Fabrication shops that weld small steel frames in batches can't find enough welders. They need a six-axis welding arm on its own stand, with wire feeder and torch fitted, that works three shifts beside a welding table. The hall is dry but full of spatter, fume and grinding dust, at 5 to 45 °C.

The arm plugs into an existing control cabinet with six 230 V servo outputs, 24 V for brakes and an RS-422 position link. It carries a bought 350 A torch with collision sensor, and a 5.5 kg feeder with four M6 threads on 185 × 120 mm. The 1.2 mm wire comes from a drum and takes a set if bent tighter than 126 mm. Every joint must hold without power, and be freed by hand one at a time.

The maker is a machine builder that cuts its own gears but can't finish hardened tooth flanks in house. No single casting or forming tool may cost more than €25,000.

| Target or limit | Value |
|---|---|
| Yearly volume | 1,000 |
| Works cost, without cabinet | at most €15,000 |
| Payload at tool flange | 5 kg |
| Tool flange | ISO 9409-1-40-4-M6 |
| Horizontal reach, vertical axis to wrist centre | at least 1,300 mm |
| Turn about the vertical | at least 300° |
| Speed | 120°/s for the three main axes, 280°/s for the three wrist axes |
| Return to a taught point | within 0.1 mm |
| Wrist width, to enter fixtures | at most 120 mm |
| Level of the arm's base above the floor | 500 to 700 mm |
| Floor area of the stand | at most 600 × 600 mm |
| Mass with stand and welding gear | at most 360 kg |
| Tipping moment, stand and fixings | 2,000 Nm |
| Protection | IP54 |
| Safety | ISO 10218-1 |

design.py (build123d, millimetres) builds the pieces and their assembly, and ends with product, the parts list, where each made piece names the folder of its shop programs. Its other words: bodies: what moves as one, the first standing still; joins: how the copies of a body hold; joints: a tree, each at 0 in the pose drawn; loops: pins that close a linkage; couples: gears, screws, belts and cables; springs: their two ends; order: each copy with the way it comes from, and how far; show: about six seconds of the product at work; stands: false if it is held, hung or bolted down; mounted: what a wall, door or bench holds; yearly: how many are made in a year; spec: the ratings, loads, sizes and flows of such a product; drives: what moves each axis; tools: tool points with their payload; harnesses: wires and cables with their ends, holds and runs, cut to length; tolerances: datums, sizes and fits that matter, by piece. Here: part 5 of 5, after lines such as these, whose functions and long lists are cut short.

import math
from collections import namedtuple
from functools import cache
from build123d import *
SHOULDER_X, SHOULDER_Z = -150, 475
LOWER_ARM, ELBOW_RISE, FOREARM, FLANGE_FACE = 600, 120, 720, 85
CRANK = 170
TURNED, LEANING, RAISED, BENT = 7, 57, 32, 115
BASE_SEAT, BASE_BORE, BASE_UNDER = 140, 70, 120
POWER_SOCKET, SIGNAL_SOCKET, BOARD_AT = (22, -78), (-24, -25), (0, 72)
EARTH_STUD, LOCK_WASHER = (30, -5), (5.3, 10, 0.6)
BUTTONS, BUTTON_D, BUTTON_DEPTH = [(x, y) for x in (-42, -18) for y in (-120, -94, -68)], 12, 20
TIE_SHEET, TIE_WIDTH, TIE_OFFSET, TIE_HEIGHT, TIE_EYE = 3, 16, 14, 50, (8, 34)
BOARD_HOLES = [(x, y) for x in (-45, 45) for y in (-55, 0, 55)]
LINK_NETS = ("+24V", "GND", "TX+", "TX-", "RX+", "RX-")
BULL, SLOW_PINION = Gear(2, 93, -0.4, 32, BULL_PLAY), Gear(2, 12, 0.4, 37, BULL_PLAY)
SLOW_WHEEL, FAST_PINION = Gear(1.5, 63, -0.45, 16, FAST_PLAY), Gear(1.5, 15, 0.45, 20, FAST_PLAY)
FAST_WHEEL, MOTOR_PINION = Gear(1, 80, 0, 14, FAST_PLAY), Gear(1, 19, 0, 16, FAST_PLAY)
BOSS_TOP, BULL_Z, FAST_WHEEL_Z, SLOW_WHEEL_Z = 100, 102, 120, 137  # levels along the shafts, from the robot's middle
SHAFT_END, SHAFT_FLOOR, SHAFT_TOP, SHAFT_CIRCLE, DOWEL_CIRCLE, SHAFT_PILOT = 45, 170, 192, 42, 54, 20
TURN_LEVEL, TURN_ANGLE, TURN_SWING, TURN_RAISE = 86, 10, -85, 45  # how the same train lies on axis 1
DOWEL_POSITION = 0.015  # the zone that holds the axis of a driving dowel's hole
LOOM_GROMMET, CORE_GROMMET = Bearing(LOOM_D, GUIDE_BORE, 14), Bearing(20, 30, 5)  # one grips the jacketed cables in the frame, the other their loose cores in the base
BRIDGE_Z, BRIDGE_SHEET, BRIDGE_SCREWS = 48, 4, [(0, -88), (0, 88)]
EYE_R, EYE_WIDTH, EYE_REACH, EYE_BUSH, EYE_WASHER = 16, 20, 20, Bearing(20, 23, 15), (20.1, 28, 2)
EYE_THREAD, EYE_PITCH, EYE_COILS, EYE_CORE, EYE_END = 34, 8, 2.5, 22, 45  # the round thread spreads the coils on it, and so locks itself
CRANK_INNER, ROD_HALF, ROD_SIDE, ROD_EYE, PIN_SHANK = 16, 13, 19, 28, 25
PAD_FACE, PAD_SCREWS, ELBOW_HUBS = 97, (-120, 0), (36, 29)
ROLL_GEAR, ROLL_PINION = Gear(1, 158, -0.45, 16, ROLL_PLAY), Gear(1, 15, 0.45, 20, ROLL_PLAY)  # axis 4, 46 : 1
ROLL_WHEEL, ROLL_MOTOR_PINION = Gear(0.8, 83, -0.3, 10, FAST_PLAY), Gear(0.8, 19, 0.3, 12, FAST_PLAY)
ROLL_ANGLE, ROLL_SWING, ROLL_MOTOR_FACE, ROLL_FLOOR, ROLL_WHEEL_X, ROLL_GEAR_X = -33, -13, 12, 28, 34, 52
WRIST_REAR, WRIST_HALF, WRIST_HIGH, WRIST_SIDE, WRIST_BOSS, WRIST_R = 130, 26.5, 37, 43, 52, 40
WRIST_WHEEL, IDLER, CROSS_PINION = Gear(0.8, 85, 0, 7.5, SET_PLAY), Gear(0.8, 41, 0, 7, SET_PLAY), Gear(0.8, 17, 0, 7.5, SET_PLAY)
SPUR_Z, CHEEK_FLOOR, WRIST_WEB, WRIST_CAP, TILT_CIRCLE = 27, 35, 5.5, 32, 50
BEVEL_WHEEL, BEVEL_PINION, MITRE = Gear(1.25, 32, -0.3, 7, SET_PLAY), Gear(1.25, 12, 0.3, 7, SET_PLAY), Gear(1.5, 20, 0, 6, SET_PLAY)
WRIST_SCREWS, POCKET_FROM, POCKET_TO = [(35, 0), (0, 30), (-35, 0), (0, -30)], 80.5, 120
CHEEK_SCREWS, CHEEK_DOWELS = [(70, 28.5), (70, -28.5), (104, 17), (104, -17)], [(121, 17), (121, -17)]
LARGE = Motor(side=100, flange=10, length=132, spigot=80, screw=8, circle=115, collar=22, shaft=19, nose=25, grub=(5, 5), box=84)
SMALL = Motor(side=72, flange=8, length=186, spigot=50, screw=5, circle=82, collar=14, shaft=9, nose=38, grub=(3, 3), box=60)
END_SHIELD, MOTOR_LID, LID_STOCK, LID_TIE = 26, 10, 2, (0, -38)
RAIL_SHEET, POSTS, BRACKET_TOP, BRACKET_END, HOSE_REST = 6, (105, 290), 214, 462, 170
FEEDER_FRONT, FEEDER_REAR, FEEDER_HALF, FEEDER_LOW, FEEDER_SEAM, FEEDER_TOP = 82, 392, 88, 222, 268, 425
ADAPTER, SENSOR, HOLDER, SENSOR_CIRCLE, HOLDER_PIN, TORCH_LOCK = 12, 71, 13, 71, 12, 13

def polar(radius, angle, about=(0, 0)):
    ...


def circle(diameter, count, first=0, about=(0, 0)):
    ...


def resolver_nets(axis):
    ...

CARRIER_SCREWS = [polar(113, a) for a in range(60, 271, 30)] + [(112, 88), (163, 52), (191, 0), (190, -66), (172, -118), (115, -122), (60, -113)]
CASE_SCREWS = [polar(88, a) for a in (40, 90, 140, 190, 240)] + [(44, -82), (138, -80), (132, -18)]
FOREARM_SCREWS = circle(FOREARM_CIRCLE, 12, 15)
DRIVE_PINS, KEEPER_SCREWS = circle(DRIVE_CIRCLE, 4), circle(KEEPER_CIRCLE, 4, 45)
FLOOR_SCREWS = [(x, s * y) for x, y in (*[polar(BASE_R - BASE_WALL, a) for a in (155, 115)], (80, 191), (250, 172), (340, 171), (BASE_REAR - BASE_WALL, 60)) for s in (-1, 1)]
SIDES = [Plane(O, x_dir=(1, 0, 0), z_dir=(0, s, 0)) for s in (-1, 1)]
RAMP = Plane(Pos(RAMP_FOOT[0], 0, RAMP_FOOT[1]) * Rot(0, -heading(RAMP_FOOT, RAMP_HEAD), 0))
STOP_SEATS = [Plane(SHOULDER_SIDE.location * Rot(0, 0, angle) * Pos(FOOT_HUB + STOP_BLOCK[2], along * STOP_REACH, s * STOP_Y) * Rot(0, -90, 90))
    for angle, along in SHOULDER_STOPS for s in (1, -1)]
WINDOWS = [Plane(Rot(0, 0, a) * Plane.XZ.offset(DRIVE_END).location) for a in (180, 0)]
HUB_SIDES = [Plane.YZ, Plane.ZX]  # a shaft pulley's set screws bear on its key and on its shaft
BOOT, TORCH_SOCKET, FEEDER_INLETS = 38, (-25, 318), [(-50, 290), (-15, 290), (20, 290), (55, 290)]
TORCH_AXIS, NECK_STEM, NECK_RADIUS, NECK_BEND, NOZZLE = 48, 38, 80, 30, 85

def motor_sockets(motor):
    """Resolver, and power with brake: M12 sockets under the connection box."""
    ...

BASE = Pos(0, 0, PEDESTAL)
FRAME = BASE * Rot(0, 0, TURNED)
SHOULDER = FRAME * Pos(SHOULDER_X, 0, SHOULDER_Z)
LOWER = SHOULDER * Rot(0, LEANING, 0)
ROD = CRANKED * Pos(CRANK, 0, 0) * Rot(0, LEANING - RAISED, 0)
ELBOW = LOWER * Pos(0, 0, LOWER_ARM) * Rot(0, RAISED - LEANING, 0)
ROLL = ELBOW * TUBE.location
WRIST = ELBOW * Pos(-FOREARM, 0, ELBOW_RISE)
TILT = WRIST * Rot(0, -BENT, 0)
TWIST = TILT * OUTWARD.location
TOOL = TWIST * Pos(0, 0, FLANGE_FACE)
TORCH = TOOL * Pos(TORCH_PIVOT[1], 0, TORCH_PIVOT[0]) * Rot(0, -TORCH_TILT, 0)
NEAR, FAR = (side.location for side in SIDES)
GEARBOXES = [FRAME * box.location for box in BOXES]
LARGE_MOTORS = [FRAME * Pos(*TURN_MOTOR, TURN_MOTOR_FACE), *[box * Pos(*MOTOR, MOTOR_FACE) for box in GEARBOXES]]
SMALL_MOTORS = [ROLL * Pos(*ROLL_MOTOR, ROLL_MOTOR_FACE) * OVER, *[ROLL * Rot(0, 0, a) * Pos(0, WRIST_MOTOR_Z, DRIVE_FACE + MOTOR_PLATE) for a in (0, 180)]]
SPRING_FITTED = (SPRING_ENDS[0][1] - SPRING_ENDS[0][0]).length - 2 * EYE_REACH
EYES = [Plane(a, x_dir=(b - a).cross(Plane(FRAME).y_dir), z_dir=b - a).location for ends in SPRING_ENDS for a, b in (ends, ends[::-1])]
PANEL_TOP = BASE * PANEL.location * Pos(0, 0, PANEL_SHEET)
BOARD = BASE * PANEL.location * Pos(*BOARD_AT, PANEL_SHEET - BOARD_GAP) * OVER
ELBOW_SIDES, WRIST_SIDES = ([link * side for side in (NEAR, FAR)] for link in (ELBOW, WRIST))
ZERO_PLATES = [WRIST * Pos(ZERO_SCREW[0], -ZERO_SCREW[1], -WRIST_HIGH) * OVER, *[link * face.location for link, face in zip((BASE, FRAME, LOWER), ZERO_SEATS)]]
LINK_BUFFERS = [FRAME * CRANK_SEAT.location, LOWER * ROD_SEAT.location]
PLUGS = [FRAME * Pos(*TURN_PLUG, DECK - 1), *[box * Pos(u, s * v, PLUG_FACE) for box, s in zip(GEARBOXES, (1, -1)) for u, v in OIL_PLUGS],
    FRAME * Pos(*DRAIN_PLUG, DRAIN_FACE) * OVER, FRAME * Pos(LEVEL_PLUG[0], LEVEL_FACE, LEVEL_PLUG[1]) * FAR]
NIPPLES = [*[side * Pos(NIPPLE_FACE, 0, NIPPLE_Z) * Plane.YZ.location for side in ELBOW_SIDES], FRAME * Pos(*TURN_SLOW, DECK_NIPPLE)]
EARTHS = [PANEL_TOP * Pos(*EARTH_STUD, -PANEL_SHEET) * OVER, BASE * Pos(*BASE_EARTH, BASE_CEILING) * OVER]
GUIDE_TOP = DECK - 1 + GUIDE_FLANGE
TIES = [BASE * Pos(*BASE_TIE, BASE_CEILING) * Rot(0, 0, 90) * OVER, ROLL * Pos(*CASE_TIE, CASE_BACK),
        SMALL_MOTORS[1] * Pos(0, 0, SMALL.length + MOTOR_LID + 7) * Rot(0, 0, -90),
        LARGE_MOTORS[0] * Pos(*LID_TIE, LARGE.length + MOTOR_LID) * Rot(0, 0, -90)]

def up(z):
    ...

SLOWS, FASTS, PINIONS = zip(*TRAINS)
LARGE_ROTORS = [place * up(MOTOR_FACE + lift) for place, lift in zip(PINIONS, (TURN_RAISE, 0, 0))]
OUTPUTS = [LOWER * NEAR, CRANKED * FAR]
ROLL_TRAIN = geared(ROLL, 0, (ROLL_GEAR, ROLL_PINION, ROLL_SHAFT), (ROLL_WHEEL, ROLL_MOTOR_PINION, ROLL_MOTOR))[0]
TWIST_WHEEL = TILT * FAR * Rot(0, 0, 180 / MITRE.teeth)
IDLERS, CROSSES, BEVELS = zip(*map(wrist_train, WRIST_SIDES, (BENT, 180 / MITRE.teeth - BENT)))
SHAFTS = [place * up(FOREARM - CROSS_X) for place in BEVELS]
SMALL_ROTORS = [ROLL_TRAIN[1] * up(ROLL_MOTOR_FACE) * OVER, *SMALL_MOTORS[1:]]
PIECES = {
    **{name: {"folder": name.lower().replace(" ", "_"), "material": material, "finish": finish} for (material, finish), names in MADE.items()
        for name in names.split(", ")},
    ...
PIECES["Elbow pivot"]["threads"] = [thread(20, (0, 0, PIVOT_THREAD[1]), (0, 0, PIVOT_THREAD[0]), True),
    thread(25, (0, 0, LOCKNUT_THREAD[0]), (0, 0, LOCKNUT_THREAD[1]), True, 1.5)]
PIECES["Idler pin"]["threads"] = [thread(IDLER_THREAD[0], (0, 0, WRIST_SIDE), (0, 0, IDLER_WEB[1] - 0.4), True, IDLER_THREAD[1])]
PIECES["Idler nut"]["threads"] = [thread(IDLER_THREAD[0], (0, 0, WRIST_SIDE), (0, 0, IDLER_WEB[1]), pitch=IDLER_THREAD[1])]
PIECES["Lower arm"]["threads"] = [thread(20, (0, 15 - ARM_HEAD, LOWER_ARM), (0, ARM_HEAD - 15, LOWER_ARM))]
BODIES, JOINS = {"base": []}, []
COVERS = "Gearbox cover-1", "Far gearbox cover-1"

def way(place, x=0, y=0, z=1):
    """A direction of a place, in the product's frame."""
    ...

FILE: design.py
def point(place, x=0, y=0, z=0):
    return tuple((place * Pos(x, y, z)).position)


def each(name, count, batch=0):
    return [f"{name}-{batch * count + k + 1}" for k in range(count)]


def put(body, copies, place=None, travel=40, press=None, join="press"):
    """A step that brings copies in along the z of a place (a negative travel: from below), and books their body and join."""
    copies = [copies] if isinstance(copies, str) else copies
    BODIES.setdefault(body, []).extend(name for name in copies if name[0] != "@")
    JOINS.extend([name, press, join] for name in copies if press)
    return {"put": copies, "from": way(place, z=math.copysign(1, travel)), "travel": abs(travel)} if place else {"put": copies}


def fit(group, place, travel):
    return put("base", "@" + group, place, travel)


def group(name, *steps):
    return {"group": name, "steps": list(steps)}


def bearing(name, number, shaft, housing, place, travel=40, join="press"):
    """Both rings of a bearing; shaft and housing are (body, copy). An outer ring that could walk out is bonded."""
    inner = put(shaft[0], f"{name} inner-{number}", place, travel, shaft[1])
    outer = put(housing[0], f"{name} outer-{number}", place, travel, housing[1], join)
    return {**inner, "put": inner["put"] + outer["put"]}


def wheel_group(body, shaft, key, wheel, place, travel, *more):
    return group(body, put(body, shaft), put(body, key, place * Rot(0, 90, 0), 20), put(body, wheel, place, travel, press=shaft), *more)


def sideways(start, end):
    return Plane(start.position, z_dir=end.position - start.position).location


def shaft_group(k, speed, place, travel, floor, lid, *retainer):
    """An intermediate shaft of main axis k. Its wheel and both bearings are pressed on at the bench, each backed by a sleeve on the anvil."""
    shaft = f"{speed.lower()} shaft {k}", f"{speed} shaft-{k}"
    return wheel_group(*shaft, f"{speed} key-{k}", f"{speed} wheel-{k}", place, travel, bearing(f"{speed} bearing", 2 * k - 1, shaft, ("frame", floor), place, -40),
                       *[put(shaft[0], ring, place) for ring in retainer], bearing(f"{speed} bearing", 2 * k, shaft, ("frame", lid), place))


def train_steps(k, middle, gear, floor, lid):
    """Wheels and bearings overlap, so both shafts and the large gear are meshed from the side in a lifting fixture, and go in as one.

    The outer rings are a push fit in the housing."""
    fast, slow = FASTS[k - 1], SLOWS[k - 1]
    return [shaft_group(k, "Fast", fast, -55, floor, lid), shaft_group(k, "Slow", slow, 45, floor, lid, *["Grease retainer-1"] * (k == 1)),
            group(f"train {k}", put("base", f"@slow shaft {k}"), fit(f"fast shaft {k}", sideways(slow, fast), 40), put("base", gear, sideways(slow, middle), 50)),
            fit(f"train {k}", middle, 150), put("frame", [f"Fast shim-{k}", f"Slow shim-{k}"], slow)]


def motor_steps(axis, body, pinion, join="press"):
    size, k, rotor = "Large" if axis < 4 else "Small", (axis - 1) % 3, f"rotor {axis}"
    place = (LARGE_MOTORS + SMALL_MOTORS)[axis - 1]
    unit = put(body, [f"{size} {part}-{k + 1}" for part in ("motor", "brake", "resolver")])["put"] + put(rotor, f"{size} rotor-{k + 1}")["put"]
    ring = [put(body, f"Motor O-ring-{axis}", place, -135)] if size == "Large" else []
    grub = put(rotor, f"{size} pinion screw-{k + 1}", (LARGE_ROTORS + SMALL_ROTORS)[axis - 1] * Rot(0, 90, 0), 60, pinion, "glue")
    screws = each(f"{size} motor screw", 4, k) if axis < 5 else each("Wrist motor screw", 4, k - 1)
    return [group(f"motor {axis}", {"put": unit}, put(rotor, pinion, place, -40, unit[-1], join), grub, *ring), fit(f"motor {axis}", place, 135),
            put(body, screws, place, 210), put(body, f"{size} lid O-ring-{k + 1}", place, 30),
            put(body, f"{size} motor lid-{k + 1}", place, 30), put(body, each(f"{size} lid screw", 4, k), place, 30)]


def shoulder_steps(k, body):
    """Closes the gearbox of axis k + 1."""
    box, shaft, cover = GEARBOXES[k - 1], (body, f"Output shaft-{k}"), COVERS[k - 1]
    return [put("frame", f"Shoulder seal-{k}", box, 100, "Frame-1"), bearing("Taper bearing", 2 * k - 1, shaft, ("frame", "Frame-1"), box, 100),
            wheel_group(body, shaft[1], f"Output key-{k}", f"Output gear-{k}", OUTPUTS[k - 1], -110,
                        put(body, each("Output dowel", 3, k - 1), box, -30, shaft[1])), *train_steps(k + 1, box, "@" + body, "Frame-1", cover),
            put(body, each("Output screw", 6, k - 1), box, 190), put(body, f"Shaft end cap-{k}", box, 20, shaft[1]),
            put("frame", each("Gearbox dowel", 2, k), box, 30, "Frame-1"), put("frame", cover, box, 60),
            put("frame", each("Cover screw", 11, k - 1), box, 50),
            bearing("Taper bearing", 2 * k, shaft, ("frame", cover), box), put("frame", f"Cap shim-{k}", box),
            group(f"cap {k}", put("frame", f"Bearing cap-{k}"), put("frame", f"Cap O-ring-{k}", box, -20)), fit(f"cap {k}", box, 40), put("frame", each("Cap screw", 3, k - 1), box),
            *[put("frame", [f"{name}-{2 * k}", f"{name}-{2 * k + 1}"], box) for name in ("Plug seal", "Oil plug")], *motor_steps(k + 1, "frame", f"Motor pinion-{k}")]


def buffer_steps():
    return [put("frame", f"{name}-{k}", FRAME * face.location) for k, face in enumerate(STOP_SEATS, 1) for name in ("Shoulder buffer", "Buffer screw")]


def link_buffer_steps(k, body):
    return [put(body, copies, LINK_BUFFERS[k - 1]) for copies in (f"Link buffer-{k}", each("Link buffer screw", 2, k - 1))]


def zero_steps(k, body, link):
    """A zero plate is bonded as well as screwed, so that it can't swivel."""
    return [put(body, f"Zero plate-{k}", ZERO_PLATES[k - 1], 10, link, "glue"), put(body, f"Zero screw-{k}", ZERO_PLATES[k - 1], 10)]


def spring_steps(k):
    """The spring goes onto the elbow pivot and swings down to its anchor; with the arm upright that takes 55 N."""
    box, eyes = GEARBOXES[k - 1], []
    for n, body in enumerate((f"lower eye {k}", f"upper eye {k}"), 2 * k - 1):
        eyes += [{**put(body, f"Spring eye-{n}", EYES[n - 1], -4 * EYE_PITCH), "lead": EYE_PITCH, "at": point(EYES[n - 1])},
                 put(body, f"Eye bush-{n}", box, 30, f"Spring eye-{n}")]
    return [group(f"spring {k}", put("frame", f"Balancing spring-{k}"), *eyes),
            put("lower arm", f"Eye washer-{k}", box),
            {**fit(f"spring {k}", box, 80), "turn": {"at": point(ELBOW), "axis": way(ELBOW * FAR), "angle": 12}},
            put("lower arm", f"End washer-{k + 2}", box), put("lower arm", f"End screw-{k + 2}", box),
            put("frame", f"Anchor spacer-{k}", BASE), put("frame", f"Anchor pin-{k}", box, -60),
            put("frame", f"Lifting lug-{k}", box), put("frame", [f"Anchor screw-{k}", f"Lug screw-{k}"], box)]


def pinion_steps(k):
    """The bevel pinion of axis k + 4."""
    drive, pinion, housing = f"drive shaft {k + 4}", f"Bevel pinion-{k}", ("forearm", "Wrist body-1")
    return [group(f"pinion {k + 4}", put(drive, pinion), put(drive, f"Bevel shim-{k}", ROLL, 80), bearing("Pinion bearing", 2 * k - 1, (drive, pinion), housing, ROLL, 80),
                  put("forearm", f"Pinion spacer-{k}", ROLL, 80), bearing("Pinion bearing", 2 * k, (drive, pinion), housing, ROLL)), fit(f"pinion {k + 4}", ROLL, 60)]

def cross_steps(k):
    cross, side = f"cross shaft {k + 4}", WRIST_SIDES[k - 1]
    return [bearing("Small bearing", k, (cross, f"Cross shaft-{k}"), ("forearm", "Wrist body-1"), side), put(cross, f"Cross shim-{k}", side),
            wheel_group(cross, f"Cross shaft-{k}", f"Cross key-{k}", f"Bevel wheel-{k}", CROSSES[k - 1], -35), fit(cross, side, 40)]


def shield_steps(k):
    """The shield goes on before the wheel, which is larger than its bore."""
    return [put("tilt", f"Tilt seal-{k}", WRIST_SIDES[k - 1]), put("forearm", f"Wrist shield-{k}", WRIST_SIDES[k - 1])]


def cheek_steps(k, cheek, wheel):
    side, idler = WRIST_SIDES[k - 1], f"idler {k + 4}"
    return [group(f"cheek {k}", put("forearm", cheek), bearing("Wrist bearing", k, wheel, ("forearm", cheek), side, -30),
                  bearing("Shaft bearing", k + 4, (f"cross shaft {k + 4}", f"Cross shaft-{k}"), ("forearm", cheek), side, -30),
                  put(f"cross shaft {k + 4}", f"Bevel shim-{k + 2}", side, -30), put("forearm", f"Idler pin-{k}", side, -30), put("forearm", f"Idler nut-{k}", side, 20, f"Idler pin-{k}", "glue"),
                  bearing("Gear bearing", k, ("forearm", f"Idler pin-{k}"), (idler, f"Idler-{k}"), side, -30, "glue"), put(idler, f"Idler-{k}", side, -30),
                  put("forearm", f"Wrist cap-{k}", side, 20, cheek), put("forearm", f"Grease plug-{k}", side, 20, f"Wrist cap-{k}", "glue")),  # thread sealant
            put(wheel[0], f"Trunnion shim-{k}", side, 20), put("forearm", each("Cheek dowel", 2, k - 1), side, 30, "Wrist body-1"), fit(f"cheek {k}", side, 30)]


def shaft_steps(k):
    drive, across = f"drive shaft {k + 4}", SHAFTS[k - 1] * Rot(0, 90, 0)
    return [group(drive, put(drive, f"Drive shaft-{k}"), put(drive, f"Coupling sleeve-{k}", ROLL, -30), put(drive, each("Set screw", 2, k - 1), across, 15)),
        fit(drive, ROLL, 30)]


def belt_steps(k):
    """The set screws are started on the bench, and tightened through a window with the shaft turned to suit. The belt slides on from the rear."""
    drive, pulley = f"drive shaft {k + 4}", f"Shaft pulley-{k}"
    return [{**put(drive, f"Pulley key-{k}"), "path": [way(SHAFTS[k - 1], 3, 0, 0), way(ROLL, z=40)]},
            group(f"pulley {k + 4}", put(drive, pulley),
                  *[put(drive, screw, SHAFTS[k - 1] * side.location, 25, pulley, "glue") for screw, side in zip(each("Pulley screw", 2, k - 1), HUB_SIDES)]),
            fit(f"pulley {k + 4}", ROLL, 40), put("forearm", f"Belt-{k}", ROLL)]


def window_steps(k):
    """Cover and screws come in from behind. Axis 4 is turned by a quarter to bring the driver to the lower ones."""
    path = [way(ROLL * WINDOWS[k - 1].location, z=12), way(ROLL, z=150)]
    return [{**put("forearm", copies), "path": path} for copies in (f"Belt cover-{k}", each("Belt cover screw", 2, k - 1))]


def elbow_steps(k):
    side = ELBOW_SIDES[k - 1]
    return [put("lower arm", f"Elbow pivot-{k}", side, 90), bearing("Elbow bearing", k, ("lower arm", f"Elbow pivot-{k}"), ("elbow", "Elbow housing-1"), side, 80),
            put("lower arm", f"Locknut-{k}", side, 70), put("elbow", f"Elbow cap-{k}", side, 70, "Elbow housing-1"),
            put("elbow", f"Pivot seal-{k}", side, 60, f"Elbow cap-{k}"), put("elbow", f"Grease nipple-{k}", NIPPLES[k - 1], 20)]


HOUSING, TUBE_SHAFT, TILT_BODY = ("elbow", "Elbow housing-1"), ("forearm", "Tubular shaft-1"), ("tilt", "Tilt body-1")
TWISTER, MITRED = ("twist wheel", "Twist wheel-1"), ("mitre gear", "Mitre gear-1")
FLANGE_SHAFT, ROLLER = ("flange", "Flange shaft-1"), ("roll shaft", "Roll shaft-1")
ROBOT_STEPS = [
    put("frame", "Bearing carrier-1"), *zero_steps(3, "frame", "Bearing carrier-1"), put("frame", "Plug seal-6", BASE, -40), put("frame", "Oil plug-6", BASE, -40),
    put("frame", "Main seal-1", BASE, -40, "Bearing carrier-1"), bearing("Main bearing", 1, ("base", None), ("frame", None), BASE, -40),
    put("frame", each("Main bearing screw", 12), BASE, -50), bearing("Gear bearing", 3, ("rotor 1", "Turn pinion-1"), ("frame", "Bearing carrier-1"), BASE, join="glue"),
    *train_steps(1, FRAME * up(TURN_LEVEL), "Turn gear-1", "Bearing carrier-1", "Frame-1"), put("base", "Guide seal-1", BASE, 30, "Turn gear-1"),
    put("frame", each("Gearbox dowel", 2), BASE, 30, "Bearing carrier-1"), put("frame", "Frame-1", BASE, 100), put("frame", each("Carrier screw", len(CARRIER_SCREWS)), BASE, -50),
    group("foot", put("base", "Base-1"), put("base", "Stop pin-1", BASE, 60, "Base-1"), put("base", "Base plug-1", BASE), *zero_steps(2, "base", "Base-1"),
          put("base", "Rating plate-1", BASE * RAMP.location, 10, "Base-1", "glue"), put("base", ["Cable bracket-1", "Earth washer-2"], BASE, -140), put("base", ["Tie screw-1", "Earth screw-1"], BASE, -150)),
    fit("foot", BASE, -100), put("base", each("Turn gear screw", 12), BASE, -190),
    put("frame", "Seal tube-1", BASE, 100, "Frame-1", "glue"), put("frame", ["Cable guide-1", "Plug seal-1"], BASE, 100), put("frame", "Oil plug-1", BASE),
    put("frame", "Plug seal-7", PLUGS[-1]), put("frame", "Oil plug-7", PLUGS[-1]), put("frame", each("Guide screw", 4), BASE, 70), put("frame", "Grease nipple-3", BASE),
    *motor_steps(1, "frame", "Turn pinion-1"), put("frame", "Cable bracket-4", BASE), put("frame", "Tie screw-4", BASE, 70), *buffer_steps(), *link_buffer_steps(1, "frame"),
    group("crank set", put("crank", "Crank-1"), put("crank", "Crank pin-1", OUTPUTS[1], -50, "Crank-1"),
          group("rod", put("rod", "Parallel rod-1"), bearing("Rod bearing", 1, ("crank", "Crank pin-1"), ("rod", "Parallel rod-1"), ROD * NEAR, join="glue"),
                bearing("Rod bearing", 2, ("elbow", "Rod pin-1"), ("rod", "Parallel rod-1"), ROD * NEAR, join="glue")),
          fit("rod", ROD * NEAR, 40), put("crank", "End washer-1", ROD * NEAR), put("crank", "End screw-1", ROD * NEAR)),
    group("arm set", put("lower arm", "Lower arm-1"), bearing("Third bearing", 1, ("crank", "Output shaft-2"), ("lower arm", "Lower arm-1"), OUTPUTS[1], join="glue"),
          *zero_steps(4, "lower arm", "Lower arm-1"),
          put("lower arm", "Arm buffer-1", LOWER * Rot(0, -90, 0)), *link_buffer_steps(2, "lower arm"), fit("crank set", LOWER * Rot(0, 90, 0), 130)),
    fit("arm set", BASE, 330), *shoulder_steps(1, "lower arm"), *shoulder_steps(2, "crank"),
    group("tilt set",
          put("tilt", "Tilt body-1"), put("tilt", "Tilt dowel-1", TILT * NEAR, 20, "Tilt body-1"), *shield_steps(1), *shield_steps(2),
          group("tilt wheel", put("tilt", "Tilt wheel-1"), bearing("Axle bearing", 1, TWISTER, ("tilt", "Tilt wheel-1"), TILT * FAR, 20, "glue")),
          fit("tilt wheel", TILT * NEAR, 30), put("tilt", each("Tilt screw", 4), TILT * NEAR),
          group("mitre set", put(*MITRED), put("mitre gear", "Mitre shim-1", TILT * FAR), bearing("Twist bearing", 1, MITRED, TILT_BODY, TILT * FAR),
                put("mitre gear", each("Drive pin", 4), TILT * FAR, 20, "Mitre gear-1"), put("tilt", "Bearing keeper-1", TILT * FAR), put(*TWISTER, TILT * FAR, 60)),
          fit("mitre set", TILT * FAR, 60), put("tilt", each("Keeper screw", 4), TILT * FAR),
          group("flange set", put(*FLANGE_SHAFT), put("flange", "Nose shim-1", TWIST, 60), bearing("Wrist bearing", 3, FLANGE_SHAFT, TILT_BODY, TWIST, 60),
                put("tilt", "Nose spacer-1", TWIST, 50), put("flange", "Inner spacer-1", TWIST, 50), put("flange", "Preload shim-1", TWIST),
                bearing("Wrist bearing", 4, FLANGE_SHAFT, TILT_BODY, TWIST), put("flange", "Flange key-1", TWIST * Rot(0, 90, 0), 20)),
          fit("flange set", TWIST, 60), put("tilt", "Nose cap shim-1", TWIST), put("tilt", "Nose cap-1", TWIST),
          put("tilt", each("Nose screw", 6), TWIST), put("tilt", "Flange seal-1", TWIST, 20, "Nose cap-1"),
          put("flange", "Tool flange-1", TWIST, 40, "Flange shaft-1", "glue"), put("flange", "Flange washer-1", TWIST), put("flange", "Flange screw-1", TWIST)),
    group("wrist",
          put("forearm", "Wrist body-1"), *zero_steps(1, "forearm", "Wrist body-1"), *pinion_steps(1), *pinion_steps(2),
          put("forearm", "Pilot plate-1", ROLL), put("forearm", each("Pilot screw", 2), ROLL), fit("tilt set", ROLL, -180), *cross_steps(1), *cross_steps(2),
          *cheek_steps(1, "Near cheek-1", ("tilt", "Tilt wheel-1")), *cheek_steps(2, "Far cheek-1", TWISTER),
          put("forearm", each("Cheek screw", 4), WRIST * FAR, 85), *shaft_steps(1), *shaft_steps(2)),
    group("upper arm",
          put(*HOUSING), *[put("elbow", f"Elbow seal-{k}", side, 40, "Elbow housing-1") for k, side in enumerate(ELBOW_SIDES, 1)],
          bearing("Taper bearing", 5, TUBE_SHAFT, HOUSING, ROLL, -50), put("elbow", "Nose seal-1", ROLL, -30, "Elbow housing-1"),
          group("tube", put("forearm", "Forearm-1"), put(*TUBE_SHAFT, ROLL), put("forearm", each("Forearm screw", len(FOREARM_SCREWS)), ROLL, 240)), fit("tube", ROLL, -240),
          bearing("Taper bearing", 6, TUBE_SHAFT, HOUSING, ROLL, 90), bearing("Shaft bearing", 1, ROLLER, HOUSING, ROLL, 60),
          put("forearm", "Roll shim-1", ROLL, 90), {**put("forearm", "Roll key-1"), "path": [way(ROLL, 6, 0, 0), way(ROLL, z=60)]},
          wheel_group(*ROLLER, "Small key-1", "Roll wheel-1", ROLL_TRAIN[0], -30), fit("roll shaft", ROLL, 60), put("forearm", "Roll gear-1", ROLL, 70, "Tubular shaft-1", "glue"),
          bearing("Shaft bearing", 2, ROLLER, ("elbow", "Gear case cover-1"), ROLL), put("elbow", each("Case dowel", 2), ROLL, 20, "Elbow housing-1"),
          put("forearm", "Roll stop pin-1", ROLL, 30, "Roll gear-1", "glue"),
          group("case cover", put("elbow", "Gear case cover-1"), put("elbow", each("Roll buffer", 2), ROLL, -20, "Gear case cover-1")),
          fit("case cover", ROLL, 40), put("elbow", each("Case screw", len(CASE_SCREWS)), ROLL), put("elbow", "Tail seal-1", ROLL, 30, "Gear case cover-1"),
          put("elbow", "Cable bracket-2", ROLL), put("elbow", "Tie screw-2", ROLL, 70), *motor_steps(4, "elbow", "Roll pinion-1"),
          put("forearm", "Drive housing-1", ROLL), put("forearm", each("Tube screw", 6), ROLL, 80), fit("wrist", ROLL, -740),
          *[{**put("forearm", f"Wrist screw-{k}"), "path": [way(ROLL, z=-21), way(ROLL, *at, 0)]} for k, at in enumerate(WRIST_SCREWS, 1)],
          *[bearing("Shaft bearing", k + 2, (f"drive shaft {k + 4}", f"Drive shaft-{k}"), ("forearm", "Drive housing-1"), ROLL, 50, "glue") for k in (1, 2)],
          put("forearm", each("Access plug", 2), ROLL * FAR, 20, "Forearm-1"),
          group("wrist motors", put("forearm", "Motor plate-1"), put("forearm", each("Motor nut", 8), ROLL, -20),
                *motor_steps(5, "forearm", "Motor pulley-1", "glue"), *motor_steps(6, "forearm", "Motor pulley-2", "glue")),
          *belt_steps(1), *belt_steps(2), fit("wrist motors", ROLL, 50), put("forearm", each("Plate screw", 4), ROLL),
          *window_steps(1), *window_steps(2),
          put("forearm", "Cable bracket-3", ROLL), put("forearm", "Tie screw-3", ROLL, 70)),
    fit("upper arm", LOWER, 160), *elbow_steps(1), *elbow_steps(2),
    put("elbow", "Rod pin-1", ELBOW * NEAR, 160, "Elbow housing-1"), put("elbow", "Rod sleeve-1", ELBOW * FAR, 80),
    put("elbow", "End washer-2", ELBOW * FAR), put("elbow", "End screw-2", ELBOW * FAR),
    *spring_steps(1), *spring_steps(2), group("bridge", put("base", "Loom bridge-1"), put("base", "Core grommet-1", BASE, 20, "Loom bridge-1")),
    fit("bridge", BASE, -70), put("base", each("Bridge screw", 2), BASE, -70), put("frame", "Loom grommet-1", BASE, 30, "Cable guide-1"),
    group("connector set",
          put("base", "Connector plate-1"), put("base", each("Standoff", len(BOARD_HOLES)), PANEL_TOP, 20, "Connector plate-1"),
          put("base", ["Power socket-1", "Signal socket-1", "Earth stud-1", *each("Release button", 6)], PANEL_TOP), put("base", each("Button nut", 6), BOARD),
          put("base", each("Socket screw", 8), PANEL_TOP), put("base", ["Measuring board-1", "Earth washer-1"], BOARD),
          put("base", [*each("Board screw", len(BOARD_HOLES)), "Earth nut-1"], BOARD)),
    put("base", "Panel O-ring-1", PANEL_TOP), fit("connector set", PANEL_TOP, 60), put("base", each("Panel screw", 6), PANEL_TOP),
    put("base", "Base floor-1", BASE, -40), put("base", each("Floor screw", len(FLOOR_SCREWS)), BASE, -30),
]
ORDER = [
    put("base", "Foot plate-1"), put("base", "Column-1", BASE, 40, "Foot plate-1", "weld"), put("base", "Top plate-1", BASE, 40, "Column-1", "weld"),  # MAG fillet welds
    put("base", each("Locating sleeve", 2), BASE), group("robot", *ROBOT_STEPS), fit("robot", BASE, 40),
    put("base", each("Base washer", 2), BASE, 90), put("base", each("Base bolt", 2), BASE, 95), put("base", each("Base washer", 2, 1), BASE, -40), put("base", each("Base nut", 2), BASE, -40),
    put("base", "Base washer-5", BASE, -40), put("base", "Front bolt-1", BASE, -60),
    group("feeder bracket",  # MAG fillet welds
          put("elbow", "Near bracket-1"), put("elbow", each("Bracket bar", 2), ELBOW, 40, "Near bracket-1", "weld"),
          put("elbow", "Far bracket-1", ELBOW * FAR, 40, "Bracket bar-1", "weld"),
          put("elbow", "Hose rest-1", ROLL, 40, "Near bracket-1", "weld"), put("elbow", each("Feeder spacer", 4), ELBOW), put("elbow", "Wire feeder-1", ELBOW),
          put("elbow", each("Feeder screw", 4), ELBOW, -40)),
    fit("feeder bracket", ELBOW, 130), put("elbow", each("Bracket screw", 2), ELBOW * NEAR), put("elbow", each("Bracket screw", 2, 1), ELBOW * FAR),
    put("flange", "Tool dowel-1", TOOL, 20, "Tool flange-1"), put("flange", "Sensor adapter-1", TOOL), put("flange", each("Adapter screw", 4), TOOL),
    put("flange", "Collision sensor-1", TOOL), put("flange", each("Sensor screw", 4), TOOL, 90), put("flange", "Holder dowel-1", TOOL, 20, "Collision sensor-1"),
    put("flange", "Torch holder-1", TOOL), put("flange", "Holder screw-1", TOOL), put("flange", ["Torch body-1", "Torch neck-1"], TOOL * FAR, 70),
    put("flange", ["Torch screw-1", "Torch lock screw-1"], TOOL * NEAR),
]
JOINS += [["Far bracket-1", other, "weld"] for other in ("Bracket bar-2", "Hose rest-1")]
JOINS += [[cover, "Frame-1", "glue"] for cover in (*COVERS, "Bearing carrier-1")] + [["Gear case cover-1", "Elbow housing-1", "glue"]]
JOINS += [["Base floor-1", "Base-1", "glue"], *[[f"Wrist shield-{k}", side, "glue"] for k, cheek in enumerate(("Near cheek-1", "Far cheek-1"), 1) for side in (cheek, "Wrist body-1")]]
JOINS += [[screw, piece, "glue"] for piece, screws in {
    "Lower arm-1": each("Elbow pivot", 2), "Crank pin-1": ["End screw-1"], "Rod pin-1": ["End screw-2"], "Flange shaft-1": ["Flange screw-1"],
    **{f"Elbow pivot-{k}": [f"Locknut-{k}", f"End screw-{k + 2}"] for k in (1, 2)}, **{f"Anchor pin-{k}": [f"Anchor screw-{k}"] for k in (1, 2)},
    **{f"Coupling sleeve-{k}": each("Set screw", 2, k - 1) for k in (1, 2)}}.items() for screw in screws]


# ---------------------------------------------------------------- Joints and gearing


def hinge(name, on, moves, place, span=None, **more):
    return {"name": name, "type": "hinge", "on": on, "moves": moves, "at": point(place), "axis": way(place), **({"range": span} if span else {}), **more}


# The controller keeps the arms within 70 degrees of square, so axes 2 and 3 each run their whole range with the other at its zero mark.
# The torch is turned aside before the wrist folds right back.
ARMS_STILL = {"axis 2": 0, "axis 3": 0}
JOINTS = [
    hinge("axis 1", "base", "frame", BASE * up(BASE_SEAT), [-170 - TURNED, 170 - TURNED]),
    hinge("axis 2", "frame", "lower arm", SHOULDER * NEAR, [LEANING - 70, LEANING + 70], after={"axis 3": RAISED, "axis 5": -BENT}),
    hinge("axis 3", "frame", "crank", SHOULDER * NEAR, [RAISED - 65, RAISED + 70], after={"axis 2": LEANING, "axis 5": -BENT}),
    hinge("elbow", "lower arm", "elbow", ELBOW * NEAR),
    hinge("rod", "crank", "rod", ROD * NEAR),
    hinge("axis 4", "elbow", "forearm", ROLL, [-150, 150]),
    hinge("axis 5", "forearm", "tilt", WRIST * NEAR, [-115 - BENT, 115 - BENT], after={**ARMS_STILL, "axis 6": -90}),
    hinge("axis 6", "tilt", "flange", TWIST, [-300, 300], after={**ARMS_STILL, "axis 5": -BENT}),
    hinge("twist wheel", "forearm", "twist wheel", TWIST_WHEEL),  # turns with axes 5 and 6 together
]
for k, low in enumerate(EYES[::2], 1):
    JOINTS += [hinge(f"spring swing {k}", "frame", f"lower eye {k}", low * NEAR),
               hinge(f"spring stretch {k}", f"lower eye {k}", f"upper eye {k}", low * up(EYE_REACH + SPRING_FITTED / 2), type="slide")]
COUPLES = []


def stage(shaft, on, place, drive, between, ratio, **more):
    """A shaft on a hinge of its own that follows the one before it."""
    JOINTS.append(hinge(shaft, on, shaft, place))
    COUPLES.append({"follows": shaft, "drive": drive, "between": between, **({"ratio": ratio} if ratio else {}), **more})


for k, (gear, pinion, sense) in enumerate((("Turn gear-1", "Turn pinion-1", 1), ("Output gear-1", "Motor pinion-1", -1), ("Output gear-2", "Motor pinion-2", 1)), 1):
    stage(f"slow shaft {k}", "frame", SLOWS[k - 1] * up(FAST_WHEEL_Z), f"axis {k}", [f"Slow shaft-{k}", gear], sense * BULL.teeth / SLOW_PINION.teeth)
    stage(f"fast shaft {k}", "frame", FASTS[k - 1] * up(FAST_WHEEL_Z), f"slow shaft {k}", [f"Fast shaft-{k}", f"Slow wheel-{k}"], -SLOW_WHEEL.teeth / FAST_PINION.teeth)
    stage(f"rotor {k}", "frame", LARGE_ROTORS[k - 1], f"fast shaft {k}", [pinion, f"Fast wheel-{k}"], -FAST_WHEEL.teeth / MOTOR_PINION.teeth)
stage("roll shaft", "elbow", ROLL_TRAIN[0] * up(ROLL_GEAR_X), "axis 4", ["Roll shaft-1", "Roll gear-1"], -ROLL_GEAR.teeth / ROLL_PINION.teeth)
stage("rotor 4", "elbow", ROLL_TRAIN[1], "roll shaft", ["Roll pinion-1", "Roll wheel-1"], -ROLL_WHEEL.teeth / ROLL_MOTOR_PINION.teeth)
stage("mitre gear", "tilt", TWIST_WHEEL, "axis 6", ["Mitre gear-1", "Flange shaft-1"], -1)
for k, (drive, wheel) in enumerate((("axis 5", "Tilt wheel-1"), ("twist wheel", "Twist wheel-1")), 1):
    idler, cross, shaft = f"idler {k + 4}", f"cross shaft {k + 4}", f"drive shaft {k + 4}"
    stage(idler, "forearm", IDLERS[k - 1] * up(SPUR_Z), drive, [f"Idler-{k}", wheel], -WRIST_WHEEL.teeth / IDLER.teeth)
    stage(cross, "forearm", CROSSES[k - 1] * up(SPUR_Z), idler, [f"Cross shaft-{k}", f"Idler-{k}"], -IDLER.teeth / CROSS_PINION.teeth)
    stage(shaft, "forearm", SHAFTS[k - 1], cross, [f"Bevel pinion-{k}", f"Bevel wheel-{k}"], -BEVEL_WHEEL.teeth / BEVEL_PINION.teeth)
    stage(f"rotor {k + 4}", "forearm", SMALL_ROTORS[k], shaft, [f"Motor pulley-{k}", f"Shaft pulley-{k}"], None, belt=f"Belt-{k}")


def drive(axis, size, rated, peak, speed, **more):
    k = (axis - 1) % 3 + 1
    return {"joint": f"axis {axis}", "by": [f"{size} motor-{k}", f"{size} rotor-{k}"], "rated": rated, "peak": peak, "speed": speed, "brake": True, **more}


def move(seconds, *angles, **more):
    drawn = (TURNED, -LEANING, -RAISED, 0, BENT, 0)
    return {"move": {f"axis {k}": angle - now for k, (angle, now) in enumerate(zip(angles, drawn), 1)}, "seconds": seconds, **more}


# ---------------------------------------------------------------- Wiring
# The cabinet is a unit of its own. It holds the six drives and the stop chain, whose contactors cut the drives and drop the brakes.
#   230 V, 3 phases from each drive: 3.5 A (8 A peak) to motors 1 to 3, 1.1 A (2.2 A peak) to motors 4 to 6, through the power socket
#   24 V from the cabinet's brake relay: 0.6 A to each large brake and 0.3 A to each small one, through the same socket and plugs
#   24 V, 0.6 A past that relay on pin 38: a pressed release button switches its brake over to this, so that the axis can be moved by hand
#   24 V, 30 mA and the RS-422 link, through the signal socket to J7 of the measuring board
#   3 V, 4 kHz, 20 mA from J1 to J6 of that board to the six resolvers, whose sine and cosine come back in the same cables
#   From the welding source: 350 A at a third of the time (200 A without end), gas, and 42 V, 2.4 A to the feeder, which passes the collision sensor's contact on
# The motor cables' screens go with their PE cores at both ends; the resolver cables' screens are earthed at the board.

AXES = range(1, 7)
MOTORS = dict(zip(AXES, [(f"{size} motor-{k}", motor, place) for size, motor, places in (("Large", LARGE, LARGE_MOTORS), ("Small", SMALL, SMALL_MOTORS))
    for k, place in enumerate(places, 1)]))
MOTOR_WIRES = (("U", "black"), ("V", "brown"), ("W", "grey"), ("BRAKE+", "red"), ("BRAKE-", "blue"), ("PE", "green-yellow"))
CORE_COLOURS = ("white", "brown", "green", "yellow", "grey", "pink", "drain")
ROD_TIES, PIN_PITCH = (340, 380), 7


def led(place, *points):
    return [point(place, *p) for p in points]


def end(copy, by, place, at, out=(0, 0, -1), **more):
    return {"on": copy, "by": by, "at": point(place, *at), "out": way(place, *out), **more}


def tie(copy, place, at, along=(0, 0, 1)):
    return {"tie": copy, "at": point(place, *at), "along": way(place, *along)}


def motor_plug(axis, socket, by, angled=False):
    copy, motor, place = MOTORS[axis]
    more = {"exit": way(place, 0, -1, 0)} if angled else {}
    return end(copy, by, place, (*motor_sockets(motor)[socket], motor.length - END_SHIELD - 4), keyed="cut to length", **more)


def bundled(*via):
    return {"via": list(via), "cover": "ties"}


def earth_lug(copy, place, under, out):
    return end(copy, "ring M5", place, (0, 0, LOCK_WASHER[2] + under), out, row=way(place))


def motor_cores(axis):
    amps = (3.5, 3.5, 3.5, 0.6, 0.6, 0) if axis < 4 else (1.1, 1.1, 1.1, 0.3, 0.3, 0)
    return [["PE" if net == "PE" else f"{net}{axis}", str(6 * axis - 6 + pin), str(pin), colour, load] for pin, ((net, colour), load) in enumerate(zip(MOTOR_WIRES, amps), 1)]


def socket_wires(axis):
    """A motor cable's cores go on from the end of its jacket to the power socket, the brake's by way of its release button."""
    wires = [["RELEASE", f"button{axis - 1}.3" if axis > 1 else "power.38", f"button{axis}.3", "0.5 mm2 flex orange", 0.6]]
    for net, pin, _, colour, amps in motor_cores(axis):
        switched, size = net.startswith("BRAKE+"), f"0.75 mm2 flex {colour}"
        wires.append([net, f"button{axis}.1" if switched else f"power.{pin}", f"jackets.{pin}", size, amps])
        wires += [[f"RELAY{axis}", f"power.{pin}", f"button{axis}.2", size, amps]] * switched
    return wires


def resolver_cables(axis):
    """Three screened pairs, which have a common jacket from the frame on. Their screens are joined at both ends."""
    cores = [(net, str(pin), str(30 + 7 * axis + pin), colour) for pin, (net, colour) in enumerate(zip(resolver_nets(axis), CORE_COLOURS), 1)]
    pairs = [{"kind": "1x2x0.08 screened robot cable", "d": 2, "from": f"board{axis}", "to": "jackets", "cores": [[*core, 0.02] for core in pair]}
        for pair in (cores[:2], cores[2:4], cores[4:])]
    return [*pairs, {"kind": "3x2x0.08 screened robot cable", "d": 5.2, "from": "jackets", "to": f"resolver{axis}",
        "cores": [[net, bare, pin, colour, 0.02] for net, pin, bare, colour in cores]}]


def wrist_runs(axis):
    place = MOTORS[axis][2]
    return [["wrist", 175, *led(place, (30, -48, 205), (48, -62, 165)), f"motor{axis}"],
            ["wrist", 280, *led(place, (28, -48, 205), (47, -66, 165), (49, -62, 115), (49, -25, 82)), f"resolver{axis}"]]


POWER_PINS = {str(k + 1): point(PANEL_TOP, POWER_SOCKET[0] + PIN_PITCH * (k % 4 - 1.5), POWER_SOCKET[1] + PIN_PITCH * (k // 4 - 4.5), -14) for k in range(38)}
ARM_HARNESS = {
    "name": "Arm", "after": "Loom grommet-1",
    "ends": {"power": end("Power socket-1", "spring", PANEL_TOP, (*POWER_SOCKET, -14), pins=POWER_PINS, amps=10),
             "earth": earth_lug("Earth stud-1", EARTHS[0], 0, (0, 1, 0)),
             "jackets": {"by": "strip", "body": "frame", "at": point(FRAME, z=GUIDE_TOP - LOOM_GROMMET.width - 3), "along": way(FRAME)},
             **{f"button{axis}": end(f"Release button-{axis}", "solder", PANEL_TOP, (*at, -BUTTON_DEPTH), row=way(PANEL_TOP, 0, 1, 0), pitch=3.5) for axis, at in zip(AXES, BUTTONS)},
             **{f"board{axis}": {"board": "Measuring board-1", "ref": f"J{axis}", "keyed": "numbered sleeve"} for axis in AXES},
             **{f"resolver{axis}": motor_plug(axis, 0, "M12 8") for axis in AXES}, **{f"motor{axis}": motor_plug(axis, 1, "M12 power", axis > 4) for axis in AXES}},
    "holds": {"base": tie("Cable bracket-1", TIES[0], (TIE_OFFSET + CORE_GROMMET.bore / 2 + 1, 0, 42), (0, 1, 0)),
              "bridge": {"by": "Core grommet-1", "at": point(BASE, z=BRIDGE_Z), "along": way(BASE)}, "frame": {"by": "Loom grommet-1", "at": point(FRAME, z=GUIDE_TOP - 5), "along": way(FRAME)},
              "elbow": tie("Cable bracket-2", TIES[1], (TIE_OFFSET + 7.5, 0, 46)), "wrist": tie("Cable bracket-3", TIES[2], (TIE_OFFSET + 8.5, 0, 42)),
              **{name: tie("Parallel rod-1", ROD, (ROD_SIDE + 12, 0, z)) for name, z in zip(("low", "high"), ROD_TIES)},
              **{name: {"at": point(place, *at), "along": way(place, *along)} for name, place, at, along in (("fan", BASE, (274, -66, 90), (0, 1, -0.6)),
                  ("fork1", FRAME, (130, 20, 305), (1, -0.1, -0.4)), ("fork2", FRAME, (63, -125, 277), (0, 1, 0)), ("fork3", FRAME, (63, 125, 277), (0, 1, 0)))}},
    "runs": [["power", 60, "fan", 172, *led(BASE, (276, -28, 78), (258, 36, 85)), "base"], ["earth", 110, "power"],
             *[[f"button{axis}", length, "fan"] for axis, length in zip(AXES, (120, 110, 100, 105, 90, 80))],
             *[[f"board{axis}", length, "base"] for axis, length in zip(AXES, (180, 170, 165, 160, 178, 180))],
             {"via": ["base", 250, *led(BASE, (150, 50, 72), (90, 32, 34), (28, 10, 22)), "bridge"], "cover": "braid"},
             # The jackets end under the upper grommet. Loose cores and thin screened pairs take the 170 degrees of axis 1 in 200 mm along it:
             # 850 degrees a metre, where the cores bear 1470 and the pairs 1000.
             ["bridge", 206, "jackets", 12, "frame"],
             bundled("frame", 175, *led(FRAME, (45, 12, 345), (100, 18, 322)), "fork1"),
             bundled("frame", 200, *led(FRAME, (20, -16, 335), (52, -48, 312), (61, -82, 281)), "fork2"),
             bundled("frame", 200, *led(FRAME, (22, 22, 335), (58, 55, 312), (64, 88, 281)), "fork3"),
             ["fork1", 152, "motor1"], ["fork1", 205, *led(FRAME, (188, -4, 288), (205, -56, 292)), "resolver1"],
             *[[f"fork{axis}", length, f"{plug}{axis}"] for axis, lengths in ((2, (110, 120)), (3, (115, 120))) for plug, length in zip(("motor", "resolver"), lengths)],
             # This length reaches round the crank with both arms fully forward; its slack bows to the rear, clear of the springs.
             bundled("frame", 780, *led(FRAME, (45, 10, 342), (130, 30, 345), (250, 35, 325), (365, 30, 355), (380, 20, 430), (300, 10, 465), (265, 3, 510)), "low"),
             bundled("low", ROD_TIES[1] - ROD_TIES[0], "high"),
             bundled("high", 520, *led(ELBOW, (200, 60, -65), (225, 130, 0), (185, 157, 58)), "elbow"), ["elbow", 242, "motor4"], ["elbow", 244, "resolver4"],
             bundled("high", 880, *led(ELBOW, (200, 10, -110), (370, 25, -70), (490, 25, 30), (455, 8, 122)), "wrist"), *wrist_runs(5), *wrist_runs(6)],
    "wires": [["PE", "power.37", "earth.1", "1.5 mm2 green-yellow"], *[wire for axis in AXES for wire in socket_wires(axis)]],
    "cables": [*[{"kind": "6x0.75 screened robot cable", "from": "jackets", "to": f"motor{axis}", "cores": motor_cores(axis)} for axis in AXES],
               *[cable for axis in AXES for cable in resolver_cables(axis)]],
}
BOND_HARNESS = {  # earths the base; the other links are earthed through their motors
    "name": "Bond", "after": "Panel screw-1",
    "ends": {"plate": earth_lug("Earth stud-1", EARTHS[0], 1, (*polar(1, 150), 0)), "base": earth_lug("Earth screw-1", EARTHS[1], 0, (1, 0, 0))},
    "runs": [["plate", 160, "base"]],
    "wires": [["PE", "plate.1", "base.1", "2.5 mm2 flex green-yellow"]],
}
LINK_HARNESS = {
    "name": "Link", "after": "Board screw-1",
    "ends": {"socket": end("Signal socket-1", "solder", PANEL_TOP, (*SIGNAL_SOCKET, -10),
        pins={str(k): point(PANEL_TOP, *p, -10) for k, p in enumerate(circle(11, 9, 0, SIGNAL_SOCKET)[:6], 1)}),
             "board": {"board": "Measuring board-1", "ref": "J7"}},
    "runs": [{"via": ["socket", 70, "board"], "cover": "twisted"}],
    "wires": [[net, f"socket.{pin}", f"board.{pin}", f"AWG24 {colour}", 0.03] for pin, (net, colour) in enumerate(zip(LINK_NETS, CORE_COLOURS), 1)],
}
TORCH_HARNESS = {
    "name": "Torch",
    "ends": {"feeder": end("Wire feeder-1", "mould", ELBOW, (FEEDER_FRONT - BOOT, *TORCH_SOCKET), (-1, 0, 0)),
        "torch": end("Torch body-1", "mould", TORCH, (TORCH_AXIS, 0, -BOOT))},
    "runs": [{"via": ["feeder", 1165, *led(ELBOW, (-163, -25, 303), (-321, -22, 317), (-480, -18, 350), (-590, -12, 343),
        (-681, -8, 298), (-756, -4, 211), (-797, 0, 128), (-800, 0, 36)), "torch"],
              "cover": "conduit 28"}],
    "wires": [["WELD", "feeder.1", "torch.1", "50 mm2 silicone black", 200]],
    "cables": [{"kind": kind, "d": d, "from": "feeder", "to": "torch"} for kind, d in (("black PU gas hose", 6), ("steel spiral wire liner hose", 4.5))],
}
SENSOR_HARNESS = {
    "name": "Sensor",
    "ends": {"feeder": end("Wire feeder-1", "M8 3", ELBOW, (FEEDER_FRONT, 18, 335), (-1, 0, 0)),
        "sensor": end("Collision sensor-1", "lead", TOOL, (31, 0, ADAPTER + 22), (1, 0, -0.6))},
    "runs": [{"via": ["feeder", 1110, *led(ELBOW, (-163, 12, 282), (-321, 8, 292), (-480, 8, 318), (-585, 8, 310), (-665, 10, 268),
        (-740, 16, 195), (-775, 22, 110), (-765, 16, 30)), "sensor"],
              "cover": "conduit 10"}],
    "cables": [{"kind": "2x0.25 robot cable", "from": "feeder", "to": "sensor", "cores": [["STOP+", "1", "1", "brown", 0.02], ["STOP-", "3", "2", "blue", 0.02]]}],
}
SUPPLY_LINES = ("gas", "weld", "control")
SUPPLY_HARNESS = {
    "name": "Supply",
    "ends": {**{name: end("Wire feeder-1", "fitting" if name == "gas" else "mould", ELBOW, (FEEDER_REAR + 12, *at), (1, 0, 0))
        for name, at in zip(SUPPLY_LINES, FEEDER_INLETS)},
             "source": {"by": "open", "body": "frame", "at": point(FRAME, 30, -165, 590), "out": way(FRAME, 1, 0.6, 0.6)}},
    "holds": {"rest": tie("Hose rest-1", ELBOW, (BRACKET_END + RAIL_SHEET + 13, -85, HOSE_REST)),
        "rail": tie("Near bracket-1", ELBOW, (190, -PAD_FACE - RAIL_SHEET - 13, ELBOW_RISE), (1, 0, 0)),
              "lug": tie("Lifting lug-1", FRAME, (SHOULDER_X, -208, 712), (1, -0.14, 0)),
              **{name: tie("Cable bracket-4", TIES[3], (TIE_OFFSET - TIE_SHEET / 2 + s * 15.5, 0, 42), along)
                  for name, s, along in (("outer", 1, (0, 0, 1)), ("inner", -1, (0, 1, 0)))}},
    "runs": [*[[name, length, "rest"] for name, length in zip(SUPPLY_LINES, (165, 180, 205))],
             {"via": ["rest", 640, *led(ELBOW, (455, -90, 16), (400, -105, -87), (305, -122, -90), (284, -125, 32), (245, -120, 108)), "rail"], "cover": "ties"},
             {"via": ["rail", 980, *led(ELBOW, (110, -128, 105), (55, -145, 50), (31, -155, -8)),
                      *led(FRAME, (287, -165, 692), (196, -200, 600), (113, -212, 547), (23, -215, 539), (-56, -220, 584), (-95, -215, 670)), "lug"], "cover": "ties"},
             {"via": ["lug", 680, *led(FRAME, (-205, -215, 680), (-222, -225, 598), (-206, -232, 532), (-160, -232, 469),
                 (-104, -228, 433), (-29, -215, 445), (25, -175, 490), (75, -125, 492)), "inner"],
              "cover": "ties"},
             # The spare length is coiled here
             {"via": ["inner", 400, *led(FRAME, (200, -116, 496), (232, -116, 545), (195, -120, 595), (140, -130, 572)), "outer",
                      505, *led(FRAME, (142, -148, 442), (185, -152, 428), (230, -156, 470), (232, -158, 550), (185, -156, 610), (105, -152, 622)), "source"],
              "cover": "ties"}],
    "wires": [["WELD", "source.1", "weld.1", "50 mm2 silicone black", 200]],
    "cables": [{"kind": "red PU hose", "d": 9, "from": "source", "to": "gas"},
        {"kind": "grey 12x0.75 robot cable", "d": 12, "from": "source", "to": "control", "amps": 2.4}],
}
# The conduit leaves the feeder in a wide loop, as a 1.2 mm wire takes a set under a radius of 126.
INLET_R, INLET_TURN, INLET_TIE = 180, 240, (190, PAD_FACE + RAIL_SHEET + 4, ELBOW_RISE)
INLET = (FEEDER_REAR + 12, *FEEDER_INLETS[3])

INLET_LOOP = [(x, INLET[1] + (INLET_TIE[1] - INLET[1]) * turn / INLET_TURN, z) for turn in range(30, INLET_TURN + 1, 30)
    for x, z in [polar(INLET_R, 90 - turn, (INLET[0], INLET[2] - INLET_R))]]
WIRE_HARNESS = {  # the conduit in which the welding wire comes from its drum
    "name": "Welding wire",
    "ends": {"feeder": end("Wire feeder-1", "fitting", ELBOW, INLET, (1, 0, 0)),
             "source": {"by": "open", "body": "frame", "at": point(FRAME, -200, 74, 614), "out": way(FRAME, 1, 0.15, 1.1)}},
    "holds": {"rail": tie("Far bracket-1", ELBOW, INLET_TIE, tuple(Vector(1, 0, 0).rotate(Axis.Y, INLET_TURN)))},
    "runs": [["feeder", 870, *led(ELBOW, *INLET_LOOP), "rail"],
             ["rail", 990, *led(ELBOW, (131, 109, 179), (51, 116, 200), (-60, 135, 153), (-145, 148, 35), (-242, 115, -126), (-294, 87, -235), (-328, 76, -327)), "source"]],
    "cables": [{"kind": "black steel spiral wire conduit hose", "d": 7, "from": "source", "to": "feeder"}],
}


def close_holes(at, d, level, on=Plane.XY):
    return {"features": [{"at": point(on.location, *centre, level), "d": d, "size": "H7", "position": DOWEL_POSITION} for centre in at]}


# Dowels that share a torque can have no slot, so their holes are reamed in one set-up to a close position
TOLERANCES = {
    "Output shaft": close_holes(circle(DOWEL_CIRCLE, 3), 8, SHAFT_END + 5),
    "Lower arm": close_holes(circle(DOWEL_CIRCLE, 3), 8, SHAFT_END - 5, SIDES[0]),
    "Crank": close_holes(circle(DOWEL_CIRCLE, 3), 8, SHAFT_END - 5),
    "Wrist body": close_holes(CHEEK_DOWELS, 5, WRIST_HALF - 4),
    **{cheek: close_holes(CHEEK_DOWELS, 5, WRIST_HALF + 4) for cheek in ("Near cheek", "Far cheek")},
}

product = {
    "name": "Six-axis arc-welding robot, IRB 1400 type",
    "yearly": 1000,
    "pieces": PIECES,
    "bodies": BODIES,
    "joins": JOINS,
    "tolerances": TOLERANCES,
    "joints": JOINTS,
    "couples": COUPLES,
    "loops": [{"between": ["rod", "elbow"], "at": point(ELBOW, CRANK), "axis": way(ELBOW * NEAR)},
              {"between": ["mitre gear", "twist wheel"], "at": point(TWIST_WHEEL, *DRIVE_PINS[0], SPUR_Z), "axis": way(TWIST_WHEEL)},
              *[{"between": [f"upper eye {k}", "lower arm"], "at": point(eye), "axis": way(eye * NEAR)} for k, eye in enumerate(EYES[1::2], 1)]],
    "springs": [{"copy": f"Balancing spring-{k}", "from": [f"lower eye {k}", point(EYES[2 * k - 2], z=EYE_REACH)],
                 "to": [f"upper eye {k}", point(EYES[2 * k - 1], z=EYE_REACH)]} for k in (1, 2)],
    # Axes 1, 2 and 4 are rated at motor torque x ratio x 0.9; axes 3, 5 and 6 at what the rod's bearings and the wrist's gearing bear.
    # The peaks are the drives' current limits. The springs take up to 460 Nm off axis 2, and leave it 150 Nm at most.
    "drives": [drive(1, "Large", 380, 450, 120), drive(2, "Large", 380, 850, 120), drive(3, "Large", 200, 300, 120),
               drive(4, "Small", 35, 70, 280), drive(5, "Small", 15, 25, 280), drive(6, "Small", 8, 12, 280, **{"with": "axis 5"})],
    "tools": [{"on": "Tool flange-1", "at": point(TOOL), "payload_kg": 5}],
    "order": ORDER,
    "harnesses": [ARM_HARNESS, BOND_HARNESS, LINK_HARNESS, TORCH_HARNESS, SENSOR_HARNESS, SUPPLY_HARNESS, WIRE_HARNESS],
    "show": [move(1.6, -25, 22, 18, 20, 55, -30), move(2.6, 25, 22, 18, -20, 55, 30, steady=True), move(1.8, TURNED, -LEANING, -RAISED, 0, BENT, 0)],
    "stands": False,
    "mounted": ["Foot plate-1"],  # its four M20 floor anchors are left out
    "spec": {"grams": 225000 + 88000 + 11000},
}
